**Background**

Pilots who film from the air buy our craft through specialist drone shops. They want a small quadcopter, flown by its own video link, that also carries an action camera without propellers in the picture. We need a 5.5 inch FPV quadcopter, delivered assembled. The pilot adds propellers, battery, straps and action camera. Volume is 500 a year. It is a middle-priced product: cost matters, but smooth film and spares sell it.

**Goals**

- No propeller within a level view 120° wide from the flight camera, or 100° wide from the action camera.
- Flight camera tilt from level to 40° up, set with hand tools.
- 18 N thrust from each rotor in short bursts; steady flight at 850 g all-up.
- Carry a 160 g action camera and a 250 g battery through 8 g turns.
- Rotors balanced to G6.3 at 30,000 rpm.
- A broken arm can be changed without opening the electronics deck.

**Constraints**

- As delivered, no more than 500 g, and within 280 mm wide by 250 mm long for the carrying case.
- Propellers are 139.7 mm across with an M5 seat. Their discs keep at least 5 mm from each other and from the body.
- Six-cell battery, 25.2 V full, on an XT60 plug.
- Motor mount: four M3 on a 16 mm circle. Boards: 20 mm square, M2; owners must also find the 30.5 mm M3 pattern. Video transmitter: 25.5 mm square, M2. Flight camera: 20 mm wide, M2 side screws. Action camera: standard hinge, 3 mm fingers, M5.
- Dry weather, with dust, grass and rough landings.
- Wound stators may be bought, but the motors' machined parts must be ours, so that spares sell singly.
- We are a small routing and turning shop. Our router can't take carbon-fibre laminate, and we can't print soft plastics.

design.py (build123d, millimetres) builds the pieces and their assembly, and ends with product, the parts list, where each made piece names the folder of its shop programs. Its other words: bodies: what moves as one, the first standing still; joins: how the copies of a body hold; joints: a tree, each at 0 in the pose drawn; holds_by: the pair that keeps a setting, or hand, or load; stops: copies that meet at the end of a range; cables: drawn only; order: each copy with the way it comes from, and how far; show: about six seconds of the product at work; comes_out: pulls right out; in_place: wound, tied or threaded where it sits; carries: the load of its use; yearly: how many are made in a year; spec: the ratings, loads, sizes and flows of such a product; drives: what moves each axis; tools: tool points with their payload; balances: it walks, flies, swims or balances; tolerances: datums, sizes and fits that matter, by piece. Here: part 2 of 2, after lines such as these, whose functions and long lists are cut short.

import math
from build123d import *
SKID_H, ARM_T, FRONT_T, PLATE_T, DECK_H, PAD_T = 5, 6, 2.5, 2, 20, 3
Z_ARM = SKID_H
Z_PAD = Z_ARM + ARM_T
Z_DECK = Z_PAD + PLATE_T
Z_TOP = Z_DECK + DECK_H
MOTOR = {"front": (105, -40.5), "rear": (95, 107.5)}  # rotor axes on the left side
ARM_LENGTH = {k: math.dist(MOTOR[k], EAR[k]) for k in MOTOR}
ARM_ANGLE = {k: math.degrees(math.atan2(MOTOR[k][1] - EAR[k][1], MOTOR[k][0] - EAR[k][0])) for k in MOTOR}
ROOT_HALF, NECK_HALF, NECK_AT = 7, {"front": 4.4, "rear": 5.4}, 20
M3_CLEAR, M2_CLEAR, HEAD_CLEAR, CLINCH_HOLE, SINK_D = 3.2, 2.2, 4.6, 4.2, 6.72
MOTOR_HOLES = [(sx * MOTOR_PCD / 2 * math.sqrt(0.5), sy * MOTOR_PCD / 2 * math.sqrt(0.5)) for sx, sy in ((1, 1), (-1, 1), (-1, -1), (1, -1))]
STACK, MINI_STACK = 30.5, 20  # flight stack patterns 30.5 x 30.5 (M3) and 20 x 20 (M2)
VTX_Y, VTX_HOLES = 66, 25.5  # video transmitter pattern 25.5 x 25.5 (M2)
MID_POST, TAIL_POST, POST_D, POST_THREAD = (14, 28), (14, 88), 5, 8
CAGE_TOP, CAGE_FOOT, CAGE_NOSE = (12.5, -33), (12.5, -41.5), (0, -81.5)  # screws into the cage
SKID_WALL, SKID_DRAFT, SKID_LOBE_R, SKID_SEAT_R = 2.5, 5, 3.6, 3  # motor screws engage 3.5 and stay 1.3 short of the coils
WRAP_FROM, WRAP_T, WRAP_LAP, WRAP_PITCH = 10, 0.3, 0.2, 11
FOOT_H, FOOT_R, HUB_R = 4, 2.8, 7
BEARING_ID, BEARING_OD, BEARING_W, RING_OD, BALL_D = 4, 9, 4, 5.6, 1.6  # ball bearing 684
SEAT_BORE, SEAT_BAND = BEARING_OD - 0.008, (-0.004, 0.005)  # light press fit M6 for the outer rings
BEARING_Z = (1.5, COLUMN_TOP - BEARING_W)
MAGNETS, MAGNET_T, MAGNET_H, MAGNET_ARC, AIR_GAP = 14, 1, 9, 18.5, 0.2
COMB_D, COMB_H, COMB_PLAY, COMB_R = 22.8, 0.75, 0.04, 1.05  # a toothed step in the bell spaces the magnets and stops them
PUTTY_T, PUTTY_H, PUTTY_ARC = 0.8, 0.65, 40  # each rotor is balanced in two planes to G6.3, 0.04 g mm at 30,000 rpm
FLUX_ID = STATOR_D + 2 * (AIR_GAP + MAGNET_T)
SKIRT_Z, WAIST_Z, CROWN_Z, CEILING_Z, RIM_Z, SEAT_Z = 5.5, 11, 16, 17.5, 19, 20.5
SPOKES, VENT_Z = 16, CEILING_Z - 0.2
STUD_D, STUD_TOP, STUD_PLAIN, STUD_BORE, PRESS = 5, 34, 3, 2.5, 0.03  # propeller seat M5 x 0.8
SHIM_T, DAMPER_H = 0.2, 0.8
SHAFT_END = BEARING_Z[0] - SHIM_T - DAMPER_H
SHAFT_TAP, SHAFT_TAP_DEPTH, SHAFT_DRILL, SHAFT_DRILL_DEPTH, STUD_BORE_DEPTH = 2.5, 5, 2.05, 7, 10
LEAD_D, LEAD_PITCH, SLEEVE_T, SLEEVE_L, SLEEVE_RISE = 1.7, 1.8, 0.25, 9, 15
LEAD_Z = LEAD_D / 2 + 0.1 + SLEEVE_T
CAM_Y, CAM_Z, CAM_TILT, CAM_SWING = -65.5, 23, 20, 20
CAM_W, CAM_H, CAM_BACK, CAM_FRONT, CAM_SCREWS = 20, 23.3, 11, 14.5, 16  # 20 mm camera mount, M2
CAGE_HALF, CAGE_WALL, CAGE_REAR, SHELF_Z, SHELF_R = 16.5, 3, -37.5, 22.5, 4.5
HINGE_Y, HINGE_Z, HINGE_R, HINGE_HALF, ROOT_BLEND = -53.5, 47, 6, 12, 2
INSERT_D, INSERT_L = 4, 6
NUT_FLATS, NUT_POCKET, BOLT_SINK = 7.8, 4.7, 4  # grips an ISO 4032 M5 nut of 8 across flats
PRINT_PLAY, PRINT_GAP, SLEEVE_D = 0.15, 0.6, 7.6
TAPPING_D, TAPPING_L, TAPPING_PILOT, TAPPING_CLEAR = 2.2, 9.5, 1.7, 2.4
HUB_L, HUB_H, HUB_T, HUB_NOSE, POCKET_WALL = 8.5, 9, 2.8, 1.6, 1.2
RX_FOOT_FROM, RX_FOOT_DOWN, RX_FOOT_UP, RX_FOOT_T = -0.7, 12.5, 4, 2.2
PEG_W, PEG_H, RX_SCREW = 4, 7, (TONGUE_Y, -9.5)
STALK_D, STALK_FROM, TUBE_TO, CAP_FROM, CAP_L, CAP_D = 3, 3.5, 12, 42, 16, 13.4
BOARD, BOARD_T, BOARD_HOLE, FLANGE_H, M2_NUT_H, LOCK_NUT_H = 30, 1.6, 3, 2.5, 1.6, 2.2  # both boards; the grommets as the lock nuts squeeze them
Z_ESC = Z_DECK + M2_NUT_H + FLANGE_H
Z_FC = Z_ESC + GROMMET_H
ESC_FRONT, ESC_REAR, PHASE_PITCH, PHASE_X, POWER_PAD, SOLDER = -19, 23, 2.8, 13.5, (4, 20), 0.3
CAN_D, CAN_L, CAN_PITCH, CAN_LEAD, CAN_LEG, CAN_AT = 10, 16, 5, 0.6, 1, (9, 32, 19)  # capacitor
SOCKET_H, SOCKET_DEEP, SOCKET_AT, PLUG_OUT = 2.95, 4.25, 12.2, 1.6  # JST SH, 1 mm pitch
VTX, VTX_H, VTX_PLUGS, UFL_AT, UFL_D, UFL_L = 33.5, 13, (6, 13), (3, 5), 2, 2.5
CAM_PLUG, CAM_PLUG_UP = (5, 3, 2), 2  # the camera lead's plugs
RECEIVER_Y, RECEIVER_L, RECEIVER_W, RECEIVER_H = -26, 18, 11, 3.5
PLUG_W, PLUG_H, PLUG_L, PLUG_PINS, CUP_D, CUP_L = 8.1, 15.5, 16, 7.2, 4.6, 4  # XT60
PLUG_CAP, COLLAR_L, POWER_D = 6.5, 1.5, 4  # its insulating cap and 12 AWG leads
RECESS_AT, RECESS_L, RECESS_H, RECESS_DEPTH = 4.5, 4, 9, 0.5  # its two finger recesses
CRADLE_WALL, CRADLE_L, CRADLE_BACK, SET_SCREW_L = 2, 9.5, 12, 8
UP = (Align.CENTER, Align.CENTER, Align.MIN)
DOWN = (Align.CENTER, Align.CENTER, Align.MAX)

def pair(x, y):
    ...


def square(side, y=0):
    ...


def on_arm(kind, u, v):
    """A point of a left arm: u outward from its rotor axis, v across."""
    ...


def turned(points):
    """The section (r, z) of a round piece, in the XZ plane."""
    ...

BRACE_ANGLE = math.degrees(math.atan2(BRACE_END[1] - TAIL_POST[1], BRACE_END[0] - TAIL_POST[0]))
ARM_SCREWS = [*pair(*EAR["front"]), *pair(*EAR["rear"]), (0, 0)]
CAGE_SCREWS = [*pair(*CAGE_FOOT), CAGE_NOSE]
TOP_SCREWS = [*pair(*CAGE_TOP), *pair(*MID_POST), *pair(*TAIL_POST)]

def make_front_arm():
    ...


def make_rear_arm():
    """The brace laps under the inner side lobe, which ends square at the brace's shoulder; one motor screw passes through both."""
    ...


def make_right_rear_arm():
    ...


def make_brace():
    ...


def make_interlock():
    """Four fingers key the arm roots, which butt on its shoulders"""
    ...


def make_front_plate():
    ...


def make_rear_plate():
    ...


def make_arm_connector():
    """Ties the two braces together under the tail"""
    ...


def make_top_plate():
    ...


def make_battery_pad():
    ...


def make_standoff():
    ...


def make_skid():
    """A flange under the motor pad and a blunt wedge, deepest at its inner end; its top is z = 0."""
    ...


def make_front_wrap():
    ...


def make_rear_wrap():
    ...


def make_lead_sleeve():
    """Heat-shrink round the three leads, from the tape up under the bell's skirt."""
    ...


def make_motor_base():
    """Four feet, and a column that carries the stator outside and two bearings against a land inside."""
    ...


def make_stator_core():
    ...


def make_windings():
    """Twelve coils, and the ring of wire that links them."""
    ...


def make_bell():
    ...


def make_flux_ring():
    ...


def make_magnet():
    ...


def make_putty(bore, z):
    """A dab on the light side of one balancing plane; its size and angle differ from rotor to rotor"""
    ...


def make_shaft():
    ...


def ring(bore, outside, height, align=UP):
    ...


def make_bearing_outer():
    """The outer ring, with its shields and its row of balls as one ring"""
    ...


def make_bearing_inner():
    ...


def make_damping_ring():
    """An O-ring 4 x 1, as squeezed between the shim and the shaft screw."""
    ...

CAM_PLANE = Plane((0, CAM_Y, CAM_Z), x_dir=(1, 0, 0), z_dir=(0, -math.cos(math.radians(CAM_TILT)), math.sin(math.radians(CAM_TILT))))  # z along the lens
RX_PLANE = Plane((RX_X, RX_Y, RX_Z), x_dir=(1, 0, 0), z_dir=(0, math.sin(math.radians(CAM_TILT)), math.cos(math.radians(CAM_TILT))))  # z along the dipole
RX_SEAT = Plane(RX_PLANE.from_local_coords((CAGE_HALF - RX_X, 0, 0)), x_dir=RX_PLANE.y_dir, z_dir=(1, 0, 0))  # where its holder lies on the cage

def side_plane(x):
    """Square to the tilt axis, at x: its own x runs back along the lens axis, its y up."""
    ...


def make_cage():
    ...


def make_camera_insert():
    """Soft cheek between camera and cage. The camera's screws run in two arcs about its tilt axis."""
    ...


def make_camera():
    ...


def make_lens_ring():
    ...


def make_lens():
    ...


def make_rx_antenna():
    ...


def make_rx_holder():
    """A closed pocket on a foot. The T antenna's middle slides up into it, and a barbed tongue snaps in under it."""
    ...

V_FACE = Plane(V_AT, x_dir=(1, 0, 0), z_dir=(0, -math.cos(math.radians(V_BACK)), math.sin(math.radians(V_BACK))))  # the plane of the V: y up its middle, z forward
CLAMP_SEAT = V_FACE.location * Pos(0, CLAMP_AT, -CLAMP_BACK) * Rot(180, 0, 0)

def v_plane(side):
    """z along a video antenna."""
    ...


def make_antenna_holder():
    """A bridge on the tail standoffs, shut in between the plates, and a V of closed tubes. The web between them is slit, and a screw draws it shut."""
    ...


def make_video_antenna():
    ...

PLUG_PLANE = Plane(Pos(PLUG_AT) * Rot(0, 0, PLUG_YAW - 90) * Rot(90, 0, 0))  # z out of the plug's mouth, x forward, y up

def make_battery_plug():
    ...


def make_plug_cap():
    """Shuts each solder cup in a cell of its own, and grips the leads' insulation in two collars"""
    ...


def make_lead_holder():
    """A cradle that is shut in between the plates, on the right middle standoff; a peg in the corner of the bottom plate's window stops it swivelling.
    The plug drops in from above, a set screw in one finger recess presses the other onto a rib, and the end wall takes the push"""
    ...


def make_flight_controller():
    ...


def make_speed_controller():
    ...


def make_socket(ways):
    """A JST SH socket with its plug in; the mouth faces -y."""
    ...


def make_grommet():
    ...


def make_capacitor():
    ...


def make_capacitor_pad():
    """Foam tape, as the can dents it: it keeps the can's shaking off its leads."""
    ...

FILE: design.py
def make_transmitter():
    with BuildPart() as vtx:
        with BuildSketch():
            RectangleRounded(VTX, VTX, 3.5)
        extrude(amount=VTX_H)
        chamfer(vtx.edges().group_by(Axis.Z)[-1], 0.6)
        with Locations((0, 0, VTX_H)), GridLocations(3, 1, 7, 1):  # cooling ribs
            Box(1.5, VTX - 8, 2, mode=Mode.SUBTRACT)
        with Locations(*square(VTX_HOLES)):
            Cylinder(1, 5, align=UP, mode=Mode.SUBTRACT)
        with BuildSketch(Plane.YZ.offset(VTX / 2)), Locations((0, VTX_H / 2)):  # USB-C
            SlotOverall(8.4, 2.6)
        extrude(amount=-6, mode=Mode.SUBTRACT)
        # plugs in their sockets: the six-wire lead's and the camera's on top, a U.FL for each antenna behind
        with Locations((VTX_PLUGS[0], 1 + (SOCKET_DEEP - VTX) / 2, VTX_H)):
            add(make_socket(6))
        with Locations((VTX_PLUGS[1], 1 + (CAM_PLUG[1] - VTX) / 2, VTX_H)):
            Box(*CAM_PLUG[:2], SOCKET_H, align=UP)
        with BuildSketch(Plane.XZ.offset(-VTX / 2)), Locations(*pair(*UFL_AT)):
            Circle(UFL_D / 2)
        extrude(amount=-UFL_L)
    return vtx.part


def make_receiver():
    """Sleeved, with the four-wire lead's plug at one end and the antenna's U.FL at the other."""
    with BuildPart() as receiver:
        Box(RECEIVER_L, RECEIVER_W, RECEIVER_H, align=UP)
        fillet(receiver.edges().filter_by(Axis.X).group_by(Axis.Z)[-1], 1)
        with Locations((-(RECEIVER_L + PLUG_OUT) / 2, 0, RECEIVER_H / 2)):
            Box(PLUG_OUT, 5, SOCKET_H - 0.6)
        with BuildSketch(Plane.YZ.offset(RECEIVER_L / 2)), Locations((-UFL_AT[0], RECEIVER_H / 2)):
            Circle(UFL_D / 2)
        extrude(amount=UFL_L)
    return receiver.part


# ================================================================ fasteners
def screw(d, length, head, key, deep):
    """head: its section (r, z) from the shank outward and up to the top face."""
    top = head[-1][1]
    with BuildPart() as part:
        revolve(turned([(0, -length), (0.4 * d, -length), (d / 2, 0.1 * d - length), *head, (0, top)]))
        with BuildSketch(Plane.XY.offset(top)):
            RegularPolygon(key / 2, 6, major_radius=False)
        extrude(amount=-deep, mode=Mode.SUBTRACT)
    return part.part


def button_screw(length):
    with BuildPart() as part:
        with BuildSketch(Plane.XZ):
            with BuildLine():
                Polyline((1.2, 1.65), (0, 1.65), (0, -length), (1.2, -length), (1.5, 0.3 - length), (1.5, 0), (2.85, 0), (2.85, 0.3))
                RadiusArc((2.85, 0.3), (1.2, 1.65), -3)
            make_face()
        revolve()
        with BuildSketch(Plane.XY.offset(1.65)):
            RegularPolygon(1, 6, major_radius=False)
        extrude(amount=-1.1, mode=Mode.SUBTRACT)
    return part.part


def m2_screw(length):
    return screw(2, length, [(1, 0), (1.9, 0), (1.9, 1.8), (1.75, 2)], 1.5, 1)


def make_tapping_screw():
    r = TAPPING_D / 2
    with BuildPart() as part:
        revolve(turned([(0, -TAPPING_L), (0.2, -TAPPING_L), (r, 1.8 - TAPPING_L), (r, 0), (2.1, 0), (2.1, 1), (1.4, 1.8), (0, 1.8)]))
        with Locations((0, 0, 1.8)), PolarLocations(0, 2, 0, 180):  # cross recess
            Box(2, 0.5, 1, align=DOWN, mode=Mode.SUBTRACT)
    return part.part


def nut(d, flats, height):
    with BuildPart() as part:
        with BuildSketch():
            RegularPolygon(flats / 2, 6, major_radius=False)
            Circle(d / 2, mode=Mode.SUBTRACT)
        extrude(amount=height)
        c = flats * 0.05
        revolve(turned([(0, 0), (flats / 2, 0), (flats * 0.6, c), (flats * 0.6, height - c), (flats / 2, height), (0, height)]), mode=Mode.INTERSECT)
    return part.part


def make_lock_nut():
    with BuildPart() as part:
        add(nut(2, 4, M2_NUT_H))
        revolve(turned([(1, M2_NUT_H), (1.9, M2_NUT_H), (1.9, LOCK_NUT_H - 0.3), (1.6, LOCK_NUT_H), (1, LOCK_NUT_H)]))
    return part.part


def make_press_nut():
    with BuildPart() as part:
        revolve(turned([(1.5, -0.9), (CLINCH_HOLE / 2, -0.9), (CLINCH_HOLE / 2, 0), (3.15, 0), (3.15, 1.3), (2.95, 1.5), (1.5, 1.5)]))
    return part.part


# ================================================================ places
CORNERS = [("front", 1), ("front", -1), ("rear", -1), ("rear", 1)]  # rotors 1 to 4
FLIP = Rot(180, 0, 0)


def corner(kind, side, z):
    """x along an arm, from its rotor axis."""
    return Pos(side * MOTOR[kind][0], MOTOR[kind][1], z) * Rot(0, 0, ARM_ANGLE[kind] if side > 0 else 180 - ARM_ANGLE[kind])


MOTORS = [corner(kind, side, Z_PAD) for kind, side in CORNERS]
VTX_FRONT, VTX_REAR = VTX_Y - VTX / 2, VTX_Y + VTX / 2

if __name__ == "__main__":
    front_arm, brace, standoff, skid = make_front_arm(), make_brace(), make_standoff(), make_skid()
    front_wrap, rear_wrap, sleeve = make_front_wrap(), make_rear_wrap(), make_lead_sleeve()
    base, core, windings, bell, flux_ring, magnet, shaft = make_motor_base(), make_stator_core(), make_windings(), make_bell(), make_flux_ring(), make_magnet(), make_shaft()
    outer_ring, inner_ring, shim, damper = make_bearing_outer(), make_bearing_inner(), ring(BEARING_ID, RING_OD + 0.4, SHIM_T), make_damping_ring()
    shaft_screw = screw(SHAFT_TAP, 4, [(SHAFT_TAP / 2, 0), (3, 0), (3, 0.7), (2.5, 1.2)], 1.5, 1)
    m3 = {n: button_screw(n) for n in (8, 12, 16)}
    m2 = {n: m2_screw(n) for n in (6, 20)}
    stack_screw = screw(3, 20, [(1.5, -1.86), (SINK_D / 2, 0)], 2, 1.1)
    bolt = screw(5, 20, [(2.5, 0), (4.25, 0), (4.25, 3.2), (3.95, 3.5)], 2.5, 2.3)
    m3_nut, m2_nut, lock_nut, press_nut, heat_insert = nut(3, 5.5, 2.4), nut(2, 4, M2_NUT_H), make_lock_nut(), make_press_nut(), ring(3, INSERT_D, INSERT_L, DOWN)
    insert, antenna, grommet, socket_8 = make_camera_insert(), make_video_antenna(), make_grommet(), make_socket(8)
    skirt_putty, crown_putty = make_putty(FLUX_ID, SKIRT_Z + 0.05), make_putty(COMB_D, VENT_Z - PUTTY_H - 0.2)
    tapping_screw, set_screw = make_tapping_screw(), screw(3, SET_SCREW_L, [(1.5, 0)], 1.5, 2)
    behind_plug = PLUG_PLANE.location * Pos(0, 0, RECESS_AT) * Rot(0, -90, 0)
    hinge = Pos(0, HINGE_Y, HINGE_Z) * Rot(0, 90, 0)
    on_fc = Pos(0, 0, Z_FC + BOARD_T)

    assembly = Compound(children=[
        Pos(0, 0, Z_PAD) * make_rear_plate(),  # Rear bottom plate-1
        Pos(0, 0, Z_ARM - FRONT_T) * make_front_plate(),  # Front bottom plate-1
        Pos(0, 0, Z_TOP) * make_top_plate(),  # Top plate-1
        Pos(0, 0, Z_TOP + PLATE_T) * make_battery_pad(),  # Battery pad-1
        Pos(0, 0, Z_ARM) * make_interlock(),  # Interlock-1
        Pos(0, TAIL_POST[1], Z_ARM - PLATE_T) * make_arm_connector(),  # Arm connector-1
        *[corner("front", s, Z_ARM) * front_arm for s in (1, -1)],  # Front arm
        corner("rear", 1, Z_ARM) * make_rear_arm(),  # Rear arm-1
        corner("rear", -1, Z_ARM) * make_right_rear_arm(),  # Right rear arm-1
        *[Pos(s * TAIL_POST[0], TAIL_POST[1], Z_ARM) * Rot(0, 0, 90 - s * (90 - BRACE_ANGLE)) * brace for s in (1, -1)],  # Brace
        *[Pos(x, y, Z_DECK) * standoff for x, y in TOP_SCREWS[2:]],  # Standoff
        *[corner(kind, s, Z_ARM) * skid for kind, s in CORNERS],  # Skid
        *[corner("front", s, Z_ARM) * front_wrap for s in (1, -1)],  # Front wrap
        *[corner("rear", s, Z_ARM) * rear_wrap for s in (1, -1)],  # Rear wrap
        *[m * sleeve for m in MOTORS],  # Lead sleeve
        *[m * base for m in MOTORS],  # Motor base
        *[m * core for m in MOTORS],  # Stator core
        *[m * windings for m in MOTORS],  # Stator windings
        *[m * Pos(0, 0, z) * outer_ring for m in MOTORS for z in BEARING_Z],  # Bearing outer ring
        *[m * Pos(0, 0, z) * inner_ring for m in MOTORS for z in BEARING_Z],  # Bearing inner ring
        *[m * bell for m in MOTORS],  # Bell
        *[m * Pos(0, 0, SKIRT_Z) * flux_ring for m in MOTORS],  # Flux ring
        *[m * Rot(0, 0, 360 * k / MAGNETS) * magnet for m in MOTORS for k in range(MAGNETS)],  # Magnet
        *[m * skirt_putty for m in MOTORS],  # Skirt putty
        *[m * Rot(0, 0, 180) * crown_putty for m in MOTORS],  # Crown putty
        *[m * shaft for m in MOTORS],  # Shaft
        *[m * Pos(0, 0, BEARING_Z[0] - SHIM_T) * shim for m in MOTORS],  # Shim
        *[m * Pos(0, 0, SHAFT_END + DAMPER_H / 2) * damper for m in MOTORS],  # Damping ring
        *[m * Pos(0, 0, SHAFT_END) * FLIP * shaft_screw for m in MOTORS],  # Shaft screw
        *[m * Pos(x, y, -ARM_T - SKID_WALL) * FLIP * m3[12] for m in MOTORS for x, y in MOTOR_HOLES],  # Motor screw
        *[Pos(x, y, Z_DECK) * press_nut for x, y in ARM_SCREWS],  # Press nut
        *[Pos(x, y, Z_ARM - FRONT_T) * FLIP * m3[12] for x, y in ARM_SCREWS],  # Arm screw
        *[Pos(x, y, Z_ARM - PLATE_T) * FLIP * m3[16] for x, y in pair(*TAIL_POST)],  # Tail screw
        *[Pos(x, y, Z_PAD) * FLIP * m3[8] for x, y in pair(*MID_POST)],  # Standoff screw
        *[Pos(x, y, Z_TOP + PLATE_T) * m3[8] for x, y in TOP_SCREWS],  # Top screw
        *[Pos(x, y, Z_ARM - FRONT_T) * FLIP * m3[8] for x, y in CAGE_SCREWS],  # Cage screw
        *[Pos(x, y, Z_PAD) * FLIP * stack_screw for x, y in square(STACK)],  # Stack screw
        *[Pos(x, y, Z_DECK) * m3_nut for x, y in square(STACK)],  # Stack nut
        Location() * make_cage(),  # Cage-1
        *[Pos(x, y, Z_ARM) * FLIP * heat_insert for x, y in CAGE_SCREWS],  # Threaded insert
        *[Pos(x, y, Z_TOP) * heat_insert for x, y in pair(*CAGE_TOP)],  # Threaded insert
        behind_plug * Pos(0, 0, CRADLE_BACK) * heat_insert,  # Threaded insert-6
        side_plane(CAM_W / 2).location * insert,  # Camera insert-1
        side_plane(-CAM_W / 2).location * FLIP * insert,  # Camera insert-2
        CAM_PLANE.location * make_camera(),  # Camera-1
        CAM_PLANE.location * make_lens_ring(),  # Lens ring-1
        CAM_PLANE.location * make_lens(),  # Lens-1
        *[CAM_PLANE.location * Pos(s * (CAGE_HALF - CAGE_WALL), v * CAM_SCREWS / 2, 0) * Rot(0, 90 * s, 0) * m2[6] for s in (1, -1) for v in (1, -1)],  # Camera screw
        hinge * Pos(0, 0, HINGE_HALF - BOLT_SINK) * bolt,  # Hinge bolt-1
        Plane.YZ.location * Pos(HINGE_Y, HINGE_Z, NUT_POCKET - HINGE_HALF) * FLIP * nut(5, 8, NUT_POCKET),  # Hinge nut-1
        RX_PLANE.location * make_rx_holder(),  # Receiver antenna holder-1
        RX_PLANE.location * make_rx_antenna(),  # Receiver antenna-1
        Location() * make_antenna_holder(),  # Video antenna holder-1
        *[v_plane(s).location * antenna for s in (1, -1)],  # Video antenna
        RX_SEAT.location * Pos(*RX_SCREW, RX_FOOT_T) * tapping_screw,  # Holder screw-1
        CLAMP_SEAT * tapping_screw,  # Holder screw-2
        PLUG_PLANE.location * make_lead_holder(),  # Battery lead holder-1
        PLUG_PLANE.location * make_battery_plug(),  # Battery plug-1
        PLUG_PLANE.location * make_plug_cap(),  # Plug cap-1
        behind_plug * Pos(0, 0, PLUG_W / 2 - RECESS_DEPTH + SET_SCREW_L) * set_screw,  # Plug set screw-1
        *[Pos(x, y, Z_PAD) * FLIP * m2[20] for x, y in square(MINI_STACK)],  # Board screw
        *[Pos(x, y, Z_DECK) * m2_nut for x, y in square(MINI_STACK)],  # Board nut
        *[Pos(x, y, Z_FC + BOARD_T + FLANGE_H) * lock_nut for x, y in square(MINI_STACK)],  # Lock nut
        *[Pos(x, y, z) * grommet for z in (Z_ESC, Z_FC) for x, y in square(MINI_STACK)],  # Grommet
        Pos(0, 0, Z_ESC) * make_speed_controller(),  # Speed controller-1
        Pos(0, 0, Z_FC) * make_flight_controller(),  # Flight controller-1
        Pos(0, ESC_FRONT + BOARD / 2 - SOCKET_AT, Z_ESC + BOARD_T) * socket_8,  # Stack socket-1
        on_fc * Pos(0, -SOCKET_AT) * socket_8,  # Stack socket-2
        on_fc * Rot(0, 0, 180) * Pos(0, -SOCKET_AT) * make_socket(6),  # Video socket-1
        on_fc * Rot(0, 0, -90) * Pos(0, -SOCKET_AT) * make_socket(4),  # Receiver socket-1
        Pos(CAN_AT) * Rot(-90, 0, 0) * make_capacitor(),  # Capacitor-1
        Pos(CAN_AT[0], CAN_AT[1] + 6, Z_DECK) * make_capacitor_pad(),  # Capacitor pad-1
        Pos(0, VTX_Y, Z_DECK) * make_transmitter(),  # Video transmitter-1
        *[Pos(x, y, Z_PAD) * FLIP * m2[6] for x, y in square(VTX_HOLES, VTX_Y)],  # Transmitter screw
        Pos(0, RECEIVER_Y, Z_DECK) * make_receiver(),  # Receiver-1
    ])


def made(folder, material, finish):
    return {"folder": folder, "material": material, "finish": finish}


def bought(name, material, finish, grams, **more):
    return {"bought": name, "material": material, "finish": finish, "grams": grams, **more}


def thread(male, d, pitch, start, end):
    return {"male": male, "d": d, "pitch": pitch, "from": list(start), "to": list(end)}


CARBON = ("phenolic laminate", "#2b2b2e plastic")
NYLON = ("PA12", "black plastic")
ANODISED = ("aluminium 7075-T6", "#737a8f anodised")
XT60 = "XT60 battery plug with right-angle insulating cap, 60 A, 180 A peak"
STATOR, CAMERA = "wound brushless motor stator 2208, 12 teeth, 1750 rpm/V, 25.2 V 35 A", "digital FPV camera, 20 mm, 3.3 V 1 W"
PIECES = {
    "Rear bottom plate": made("rear_plate", *CARBON),
    "Front bottom plate": made("front_plate", *CARBON),
    "Top plate": made("top_plate", *CARBON),
    "Interlock": made("interlock", *CARBON),
    "Arm connector": made("arm_connector", *CARBON),
    "Front arm": made("front_arm", *CARBON),
    "Rear arm": made("rear_arm", *CARBON),
    "Right rear arm": made("right_rear_arm", *CARBON),
    "Brace": made("brace", *CARBON),
    "Battery pad": made("battery_pad", "rubber EPDM", "#34353a rubber"),
    "Standoff": made("standoff", "aluminium 7075-T6", "black anodised") | {"threads": [thread(False, 3, 0.5, (0, 0, z), (0, 0, z + POST_THREAD)) for z in (0, DECK_H - POST_THREAD)]},
    "Skid": made("skid", "PA6-GF30", "#38383c plastic"),
    "Cage": made("cage", "PA12", "#cfd0d6 plastic"),
    "Camera insert": made("camera_insert", "TPU", "black plastic"),
    "Receiver antenna holder": made("rx_holder", *NYLON),
    "Video antenna holder": made("antenna_holder", *NYLON),
    "Battery lead holder": made("lead_holder", *NYLON),
    "Motor base": made("motor_base", *ANODISED) | {"threads": [thread(False, 3, 0.5, (x, y, 0), (x, y, FOOT_H)) for x, y in MOTOR_HOLES]},
    "Bell": made("bell", *ANODISED),
    "Flux ring": made("flux_ring", "mild steel S235", "nickel"),
    "Shaft": made("shaft", "stainless steel 420", "stainless steel") | {"threads": [thread(False, SHAFT_TAP, 0.45, (0, 0, SHAFT_END), (0, 0, SHAFT_END + SHAFT_TAP_DEPTH)),
                                                                                    thread(True, STUD_D, 0.8, (0, 0, SEAT_Z + STUD_PLAIN), (0, 0, STUD_TOP))]},
    "Flight controller": made("flight_controller", "FR4", "black plastic"),
    "Stator core": bought(STATOR, "electrical steel", "#2f9c86 paint", 8.5),
    "Stator windings": bought(STATOR, "copper", "copper", 5.5),
    "Magnet": bought("arc magnet N52SH 9 x 3.8 x 1", "NdFeB", "nickel", 0.25),
    "Skirt putty": bought("epoxy resin balancing putty, dab for the skirt's plane", "resin", "#3f74b5 plastic", 0.01),
    "Crown putty": bought("epoxy resin balancing putty, dab for the crown's plane", "resin", "#3f74b5 plastic", 0.01),
    "Bearing outer ring": {"bought": "BEARING 684"},
    "Bearing inner ring": {"bought": "BEARING 684"},
    "Shim": bought("shim washer 4 x 6 x 0.2", "brass", "brass", 0.03),
    "Damping ring": {"bought": "ORING 4x1"},
    "Shaft screw": bought("wafer head socket screw M2.5 x 4 with threadlocker patch", "steel", "blackened steel", 0.35, threads=[thread(True, SHAFT_TAP, 0.45, (0, 0, 0), (0, 0, -4))]),
    "Front wrap": bought("polyester fleece tape 19 mm, self-adhesive", "fabric", "#3b3a3e fabric", 0.6),
    "Rear wrap": bought("polyester fleece tape 19 mm, self-adhesive, longer cut", "fabric", "#3b3a3e fabric", 0.8),
    "Lead sleeve": bought("heat-shrink sleeve 4.8 mm, adhesive lined", "rubber", "#4a4c56 rubber", 0.05),
    "Motor screw": {"bought": "ISO7380 M3x12", "finish": "blackened steel"},
    "Arm screw": {"bought": "ISO7380 M3x12", "finish": "steel"},
    "Tail screw": {"bought": "ISO7380 M3x16", "finish": "blackened steel"},
    "Standoff screw": {"bought": "ISO7380 M3x8", "finish": "steel"},
    "Top screw": {"bought": "ISO7380 M3x8", "finish": "steel"},
    "Cage screw": {"bought": "ISO7380 M3x8", "finish": "steel"},
    "Stack screw": {"bought": "ISO10642 M3x20", "finish": "stainless steel"},
    "Stack nut": {"bought": "ISO4032 M3", "finish": "blackened steel"},
    "Press nut": {"bought": "CLINCH M3"},
    "Threaded insert": {"bought": "INSERT M3x6"},
    "Plug set screw": {"bought": "ISO4026 M3x8", "finish": "blackened steel"},
    "Holder screw": {"bought": "TAPPING 2.2x9.5", "finish": "blackened steel"},
    "Camera screw": {"bought": "ISO4762 M2x6", "finish": "steel"},
    "Transmitter screw": {"bought": "ISO4762 M2x6", "finish": "steel"},
    "Board screw": bought("fully threaded socket screw M2 x 20", "steel", "blackened steel", 0.55, threads=[thread(True, 2, 0.4, (0, 0, 0), (0, 0, -20))]),
    "Board nut": {"bought": "ISO4032 M2", "finish": "blackened steel"},
    "Lock nut": {"bought": "ISO10511 M2", "finish": "blackened steel"},
    "Hinge bolt": bought("low head socket screw M5 x 20", "titanium", "stainless steel", 2.3, threads=[thread(True, 5, 0.8, (0, 0, 0), (0, 0, -20))]),
    "Hinge nut": {"bought": "ISO4032 M5"},
    "Camera": bought(CAMERA, "aluminium", "#1d1d20 paint", 12, threads=[thread(False, 2, 0.4, (s * CAM_W / 2, v, 0), (s * (CAM_W / 2 - 3.5), v, 0)) for s in (1, -1) for v in (CAM_SCREWS / 2, -CAM_SCREWS / 2)]),
    "Lens ring": bought(CAMERA, "aluminium", "#77747f anodised", 2.5),
    "Lens": bought(CAMERA, "glass", "#060a08 plastic", 1.5),
    "Video transmitter": bought("digital video transmitter 5.8 GHz, 7.4 to 26.4 V 10 W", "aluminium", "#2a2b2f paint", 16, threads=[thread(False, 2, 0.4, (x, y, 0), (x, y, 5)) for x, y in square(VTX_HOLES)]),
    "Video antenna": bought("5.8 GHz antenna with coaxial stalk and U.FL plug", "ABS", "#48484c plastic", 2.2),
    "Receiver": bought("2.4 GHz radio receiver 5 V 0.1 A, sleeved, on foam tape", "FR4", "black plastic", 1.2),
    "Receiver antenna": bought("2.4 GHz T antenna with U.FL plug", "PVC", "black plastic", 1),
    "Speed controller": bought("four-in-one brushless speed controller 20 x 20, 25.2 V, 45 A a motor, 55 A peak", "FR4", "#17181a plastic", 10),
    "Stack socket": bought("JST SH 8-way socket with keyed plug", "PA6", "#d9d4c3 plastic", 0.25),
    "Video socket": bought("JST SH 6-way socket with keyed plug", "PA6", "#d9d4c3 plastic", 0.2),
    "Receiver socket": bought("JST SH 4-way socket with keyed plug", "PA6", "#d9d4c3 plastic", 0.15),
    "Grommet": bought("silicone stack grommet M2 for a 3 mm hole", "silicone", "black rubber", 0.08),
    "Capacitor": bought("electrolytic capacitor 470 uF 35 V, low ESR, 10 x 16", "aluminium", "black plastic", 2),
    "Capacitor pad": bought("double-sided foam tape 1.6 mm, 8 x 8", "foam", "black rubber", 0.03),
    "Battery plug": bought(XT60, "PA6", "black plastic", 3.5),
    "Plug cap": bought(XT60, "PA6", "black plastic", 0.6),
}


def copies(name, first, count):
    return [f"{name}-{k}" for k in range(first, first + count)]


def of_motor(name, k, each):
    return copies(name, (k - 1) * each + 1, each)


def put(names, way=(0, 0, 1), travel=30, **more):
    return {"put": [names] if isinstance(names, str) else names, "from": list(way), "travel": travel, **more}


ROTORS = {1: "front left rotor", 2: "front right rotor", 3: "rear right rotor", 4: "rear left rotor"}
ARMS = {1: "Front arm-1", 2: "Front arm-2", 3: "Right rear arm-1", 4: "Rear arm-1"}
WRAPS = {1: "Front wrap-1", 2: "Front wrap-2", 3: "Rear wrap-2", 4: "Rear wrap-1"}
CAMERA_PARTS = ["Camera-1", "Lens ring-1", "Lens-1"]
BELOW, LEFT, RIGHT = (0, 0, -1), (1, 0, 0), (-1, 0, 0)


def motor_joins(k):
    return [[f"Stator core-{k}", f"Motor base-{k}", "glue"], [f"Shaft-{k}", f"Bell-{k}", "press"], [f"Flux ring-{k}", f"Bell-{k}", "glue"], [WRAPS[k], ARMS[k], "glue"],
            *[[n, f"Motor base-{k}", "press"] for n in of_motor("Bearing outer ring", k, 2)], [f"Skirt putty-{k}", f"Flux ring-{k}", "glue"], [f"Crown putty-{k}", f"Bell-{k}", "glue"],
            *[[magnet, f"Flux ring-{k}", "glue"] for magnet in of_motor("Magnet", k, MAGNETS)]]


def motor_steps(k):
    lower, upper = ([f"Bearing outer ring-{n}", f"Bearing inner ring-{n}"] for n in (2 * k - 1, 2 * k))
    rotor = [put(f"Bell-{k}"), put(f"Shaft-{k}", BELOW, 40), put(f"Flux ring-{k}", BELOW), put(of_motor("Magnet", k, MAGNETS), BELOW),
             {"put": [f"Skirt putty-{k}", f"Crown putty-{k}"], "in_place": "poured"}]  # on the balancing machine, once the magnets' glue has cured
    motor = [put(f"Motor base-{k}"), put(lower, BELOW), put(upper), put([f"Stator core-{k}", f"Stator windings-{k}"]), put(f"@rotor {k}"),
             put(f"Shim-{k}", BELOW), put(f"Damping ring-{k}", BELOW), put(f"Shaft screw-{k}", BELOW)]
    # The sleeve comes shrunk on the stator's leads
    return [{"group": f"rotor {k}", "steps": rotor}, {"group": f"motor {k}", "steps": motor}, put(f"Lead sleeve-{k}"), put(f"@motor {k}"), put(f"Skid-{k}", BELOW), put(of_motor("Motor screw", k, 4), BELOW)]


def cable(d, points, finish="black rubber", first="frame"):
    return {"d": d, "finish": finish, "through": [["frame" if n else first, list(at), list(way)] for n, (at, way) in enumerate(points)]}


def motor_lead(kind, side, n):
    """From a coil, under the tape, past the press nut and up to its pad on the speed controller."""
    a, v, ear = math.radians(ARM_ANGLE[kind]), n * LEAD_PITCH, -ARM_LENGTH[kind]
    aside = 1 if kind == "front" else -1
    rise, run = math.tan(math.radians(SLEEVE_RISE)), SLEEVE_L + 1.7
    along = [((0.3 - NECK_AT + run, v, Z_PAD + LEAD_Z + run * rise), (-1, 0, -rise)), ((0.3 - NECK_AT, v, Z_PAD + LEAD_Z), (-1, 0, -rise)), ((-NECK_AT - 2, v, Z_PAD + 0.95), (-1, 0, 0)),
             ((ear + WRAP_FROM + 12, v, Z_PAD + 1.6), (-1, 0, 0.02)), ((ear + WRAP_FROM, v, Z_PAD + 2.6), (-1, 0, 0.22)), ((ear + 1 + v * aside * 0.75, v * 0.75 + aside * 4.8, Z_DECK + 3.4), (-0.7, aside * 0.7, 0.25))]
    points = [((*on_arm(kind, u, w), z), (du * math.cos(a) - dv * math.sin(a), du * math.sin(a) + dv * math.cos(a), dz)) for (u, w, z), (du, dv, dz) in along]
    points.append(((PHASE_X, (n - 1.5 * aside) * PHASE_PITCH, Z_SOLDER + LEAD_D / 2), (-1, 0.3 * aside, 0)))
    return cable(LEAD_D, [((side * x, y, z), (side * dx, dy, dz)) for (x, y, z), (dx, dy, dz) in points])


def battery_lead(side, z, arrives, finish):
    """From a solder cup through its collar in the cap to a pad of the speed controller."""
    ends = [(PLUG_PLANE.from_local_coords((x, -side * PLUG_PINS / 2, -PLUG_CAP / 2)), PLUG_PLANE.x_dir) for x in (CUP_D / 2, PLUG_W / 2 + COLLAR_L)]
    return cable(POWER_D, [*ends, ((side * POWER_PAD[0], POWER_PAD[1], Z_SOLDER + z), arrives)], finish)


Z_SOLDER, Z_PLUGS, MOUTH = Z_ESC + BOARD_T + SOLDER, [z + BOARD_T + SOCKET_H / 2 for z in (Z_ESC, Z_FC)], SOCKET_AT + SOCKET_DEEP / 2 + PLUG_OUT
Z_VTX_PLUGS, Z_RECEIVER = Z_DECK + VTX_H + SOCKET_H / 2, Z_DECK + RECEIVER_H / 2

product = {
    "name": "5.5 inch deadcat FPV quadcopter",
    "yearly": 500,
    "pieces": PIECES,
    "bodies": {
        "frame": ["Rear bottom plate-1"],
        **{name: [f"{part}-{k}" for part in ("Bell", "Flux ring", "Skirt putty", "Crown putty", "Shaft", "Shim", "Damping ring", "Shaft screw")] + of_motor("Magnet", k, MAGNETS) + of_motor("Bearing inner ring", k, 2) for k, name in ROTORS.items()},
        "camera": CAMERA_PARTS + copies("Camera screw", 1, 4),
        "hinge bolt": ["Hinge bolt-1"],
    },
    "joins": [
        *[join for k in ROTORS for join in motor_joins(k)],
        *[[n, "Rear bottom plate-1", "press"] for n in copies("Press nut", 1, 5)],  # their serrated shanks bite into the plate
        *[[n, "Cage-1", "press"] for n in copies("Threaded insert", 1, 5)],  # knurled, and melted in
        ["Threaded insert-6", "Battery lead holder-1", "press"],
        *[[n, "Cage-1", "press"] for n in copies("Camera insert", 1, 2) + ["Hinge nut-1"]],
        # Pad, receiver, capacitor and arm wraps stick by self-adhesive tape
        ["Battery pad-1", "Top plate-1", "glue"], ["Receiver-1", "Rear bottom plate-1", "glue"], ["Capacitor pad-1", "Rear bottom plate-1", "glue"], ["Capacitor pad-1", "Capacitor-1", "glue"],
        ["Receiver antenna-1", "Receiver antenna holder-1", "snap"],
        *[[n, "Video antenna holder-1", "clamp"] for n in copies("Video antenna", 1, 2)],
        ["Stack socket-1", "Speed controller-1", "solder"],
        *[[n, "Flight controller-1", "solder"] for n in ("Stack socket-2", "Video socket-1", "Receiver socket-1")],
    ],
    "joints": [
        *[{"name": name, "type": "hinge", "on": "frame", "moves": name, "at": list(MOTORS[k - 1].position), "axis": [0, 0, 1]} for k, name in ROTORS.items()],
        {"name": "camera tilt", "type": "hinge", "on": "frame", "moves": "camera", "at": [0, CAM_Y, CAM_Z], "axis": [-1, 0, 0], "range": [-CAM_SWING, CAM_SWING], "holds_by": ["Camera screw-1", "Camera insert-1"]},
        {"name": "action camera hinge", "type": "screw", "on": "frame", "moves": "hinge bolt", "at": [0, HINGE_Y, HINGE_Z], "axis": [1, 0, 0], "pitch": 0.8, "range": [0, 2160], "comes_out": True},
    ],
    "stops": [{"joint": "camera tilt", "at": at, "between": ["Camera screw-1", "Camera insert-1"]} for at in (-CAM_SWING, CAM_SWING)],
    # 1750 rpm/V is 5.46 mN m an ampere: 18 A steady, 35 A peak. A 5.5 inch propeller takes 0.19 N m for 18 N at 30,000 rpm,
    # and 0.02 N m for the 2.1 N of a hover at 850 g. Propellers, their nuts, the battery and its straps are the pilot's, and aren't fitted
    "drives": [{"joint": name, "by": [f"Stator core-{k}", f"Magnet-{(k - 1) * MAGNETS + 1}"], "rated": 0.1, "peak": 0.19, "speed": 180000} for k, name in ROTORS.items()],
    "tools": [{"on": "Cage-1", "at": [0, HINGE_Y, HINGE_Z], "payload_kg": 0.16}],
    "balances": True,
    "carries": [{"on": ["Battery pad-1"], "newtons": 20}],  # a 250 g pack at 8 g

    # Supply rails
    #   PACK  6S pack, 22.2 V (19.8 empty, 25.2 full), 8 A in hover, 140 A in bursts: capped XT60, two 12 AWG leads, speed controller and its capacitor
    #   PACK  on through the eight-wire stack lead (1 A a contact) to the flight controller, 0.75 A at most on an empty pack; a 26 V suppressor clips the braking spikes
    #   12 V  buck behind a 1 A fuse of its own (0.57 A at most): video transmitter with its camera, 10 W or 0.84 A, by the six-wire lead (1 A a contact)
    #   5 V   buck behind a 0.5 A fuse (0.15 A at most), 0.5 A: receiver (0.1 A) by the four-wire lead, and the two 3.3 V regulators
    #   3.3 V one regulator for processor and barometer (0.15 A), and a quiet one for the gyro alone (3 mA)
    # Motors 1 to 4: a channel of the speed controller each (45 A), by three 20 AWG leads soldered to its pads; position from back-EMF, braking by the bridges
    # Camera: fed and read by the transmitter through its coaxial lead. Antennas: a U.FL coax each
    # The pack has no main fuse, as on all such craft: the speed controller limits its current, and the flight controller watches its voltage
    # Stop: the radio's arming switch or a lost link stops the four motor signals; the XT60 cuts everything
    "cables": [
        *[motor_lead(kind, side, n) for kind, side in CORNERS for n in (-1, 0, 1)],
        battery_lead(1, POWER_D / 2, (0.68, -0.73, 0), "#8c1a16 rubber"), battery_lead(-1, 1, (-0.35, -0.35, -0.87), "black rubber"),
        *[cable(1, [((CAN_AT[0] + s * CAN_PITCH / 2, CAN_AT[1] - CAN_LEG, CAN_AT[2]), (0, -1, 0)), ((3.5 + s * 3.5, 25.5, Z_ESC - 0.8), (-1 + 0.3 * s, -0.5, -0.2)),
                    ((s * POWER_PAD[0], POWER_PAD[1] + 1, Z_ESC - SOLDER - 0.5), (-0.5, -0.85, 0))]) for s in (1, -1)],  # the capacitor's sleeved legs
        *[cable(0.8, [((x, ESC_FRONT + BOARD / 2 - MOUTH, Z_PLUGS[0]), (0, -1, 0)), ((x, -23.4, sum(Z_PLUGS) / 2), (0, 0, 1)), ((x, -20, Z_PLUGS[1]), (0, 1, 0)), ((x, -MOUTH, Z_PLUGS[1]), (0, 1, 0))]) for x in [n - 3.5 for n in range(8)]],
        *[cable(0.8, [((x, MOUTH, Z_PLUGS[1]), (0, 1, 0)), ((x + VTX_PLUGS[0], 32, Z_VTX_PLUGS), (0, 1, 0)), ((x + VTX_PLUGS[0], VTX_FRONT + 1 - PLUG_OUT, Z_VTX_PLUGS), (0, 1, 0))]) for x in [n - 2.5 for n in range(6)]],
        *[cable(0.8, [((-MOUTH, v, Z_PLUGS[1]), (-1, 0, 0)), ((-21.5 - v, -6, Z_PLUGS[1] - 0.5), (0, -1, -0.15)), ((-20.5 - v, -19, 22), (0.2, -1, -0.5)),
                      ((-RECEIVER_L / 2 - PLUG_OUT, RECEIVER_Y - v, Z_RECEIVER), (1, 0, -0.1))]) for v in [n - 1.5 for n in range(4)]],
        cable(2, [(CAM_PLANE.from_local_coords((0, CAM_PLUG_UP, -CAM_BACK - CAM_PLUG[2])), -CAM_PLANE.z_dir), ((0, -42, 16), (0, 1, 0)), ((0, -31, 23), (0, 0.55, 0.85)), ((0, -19, Z_TOP - 3), (0, 1, 0)),
                  ((0, 5, Z_TOP - 3), (0, 1, 0)), ((8, 28, Z_TOP - 3), (0.4, 1, 0)), ((VTX_PLUGS[1], VTX_FRONT + 1, Z_VTX_PLUGS), (0, 1, 0))], first="camera"),
        cable(1.2, [(RX_PLANE.from_local_coords((0, HUB_L - HUB_NOSE, 0)), RX_PLANE.y_dir), ((21, -33.5, 19.5), (-0.4, 0.75, -0.5)), ((RECEIVER_L / 2 + UFL_L, RECEIVER_Y - UFL_AT[0], Z_RECEIVER), (-1, 0, -0.1))]),
        *[cable(1.2, [(v_plane(s).from_local_coords((0, 0, STALK_FROM)), -v_plane(s).z_dir), (V_FACE.from_local_coords((0.8 * s, -1, 0)), -V_FACE.y_dir), (V_FACE.from_local_coords((0.8 * s, -6, 0)), -V_FACE.y_dir),
                      ((UFL_AT[0] * s, VTX_REAR + UFL_L, Z_DECK + UFL_AT[1]), (0, -1, 0))]) for s in (1, -1)],
    ],
    "order": [
        put("Rear bottom plate-1"), put(copies("Press nut", 1, 5)),
        put(copies("Board screw", 1, 4), BELOW), put(copies("Board nut", 1, 4)), put(copies("Stack screw", 1, 4), BELOW), put(copies("Stack nut", 1, 4)),
        put(copies("Standoff", 1, 2)), put(copies("Standoff screw", 1, 2), BELOW),
        put("Interlock-1", BELOW), *[put(arm, BELOW) for arm in ARMS.values()], put("Front bottom plate-1", BELOW), put(copies("Arm screw", 1, 5), BELOW),
        put(copies("Brace", 1, 2), BELOW), put("Arm connector-1", BELOW), put(copies("Standoff", 3, 2)), put(copies("Tail screw", 1, 2), BELOW),
        *[step for k in ROTORS for step in motor_steps(k)],
        {"group": "speed controller", "steps": [put("Speed controller-1"), put("Stack socket-1"), put(copies("Grommet", 1, 4))]}, put("@speed controller"),
        put("Capacitor pad-1"), put("Capacitor-1"),
        {"group": "battery plug", "steps": [put("Battery plug-1"), put("Plug cap-1", -PLUG_PLANE.z_dir)]},
        {"group": "battery lead", "steps": [put("Battery lead holder-1"), put("Threaded insert-6", -PLUG_PLANE.x_dir),
                                            {"put": ["@battery plug"], "path": [list(PLUG_PLANE.x_dir * -PRINT_GAP), [0, 0, 30]]}, put("Plug set screw-1", -PLUG_PLANE.x_dir)]},
        put("@battery lead"), {"put": list(WRAPS.values()), "in_place": "wound"},
        {"group": "flight controller", "steps": [put("Flight controller-1"), put(["Stack socket-2", "Video socket-1", "Receiver socket-1"]), put(copies("Grommet", 5, 4))]}, put("@flight controller"),
        put(copies("Lock nut", 1, 4)), put("Video transmitter-1"), put(copies("Transmitter screw", 1, 4), BELOW), put("Receiver-1"),
        {"group": "nose", "steps": [
            put("Cage-1"), put(copies("Threaded insert", 1, 3), BELOW), put(copies("Threaded insert", 4, 2)), put("Camera insert-1", RIGHT, 7), put("Camera insert-2", LEFT, 7),
            put(CAMERA_PARTS, CAM_PLANE.z_dir, 35), put(copies("Camera screw", 1, 2), LEFT), put(copies("Camera screw", 3, 2), RIGHT), put("Hinge nut-1", RIGHT), put("Hinge bolt-1", LEFT),
            put("Receiver antenna holder-1", LEFT), put("Holder screw-1", LEFT), put("Receiver antenna-1", -RX_PLANE.z_dir, 45)]},
        put("@nose", travel=60), put(copies("Cage screw", 1, 3), BELOW),
        {"group": "video antennas", "steps": [put("Video antenna holder-1"), put("Video antenna-1", v_plane(1).z_dir), put("Video antenna-2", v_plane(-1).z_dir), put("Holder screw-2", -V_FACE.z_dir)]},
        put("@video antennas"),
        put("Top plate-1", (0, 0, 1), 50), put(copies("Top screw", 1, 6)), put("Battery pad-1", (0, 0, 1), 50),
    ],
    "show": [
        {"move": {"camera tilt": CAM_SWING}, "seconds": 0.8},
        {"move": {name: 360 * (-1) ** k for k, name in ROTORS.items()}, "seconds": 1.2},
        {"move": {name: 2520 * (-1) ** k for k, name in ROTORS.items()}, "seconds": 2.5, "steady": True},
        {"move": {"camera tilt": -CAM_SWING}, "seconds": 1},
        {"move": {"camera tilt": 0}, "seconds": 0.6},
    ],
    "tolerances": {"Motor base": {"features": [{"at": [SEAT_BORE / 2, 0, z + BEARING_W / 2], "size": list(SEAT_BAND)} for z in BEARING_Z]}},
    "spec": {"grams": 420, "volts": 25.2, "mates": [["Shaft-1", "M5"], ["Front arm-1", "PCD 16"], ["Rear bottom plate-1", "holes 30.5"]],
             "loads": [*[{"on": f"Shaft-{k}", "newtons": 18, "way": [0, 0, 1]} for k in ROTORS],  # full thrust of a 5.5 inch propeller
                       {"on": "Cage-1", "newtons": 13, "way": [0, 0, -1], "at": [0, HINGE_Y, HINGE_Z]}]},  # the action camera at 8 g
}
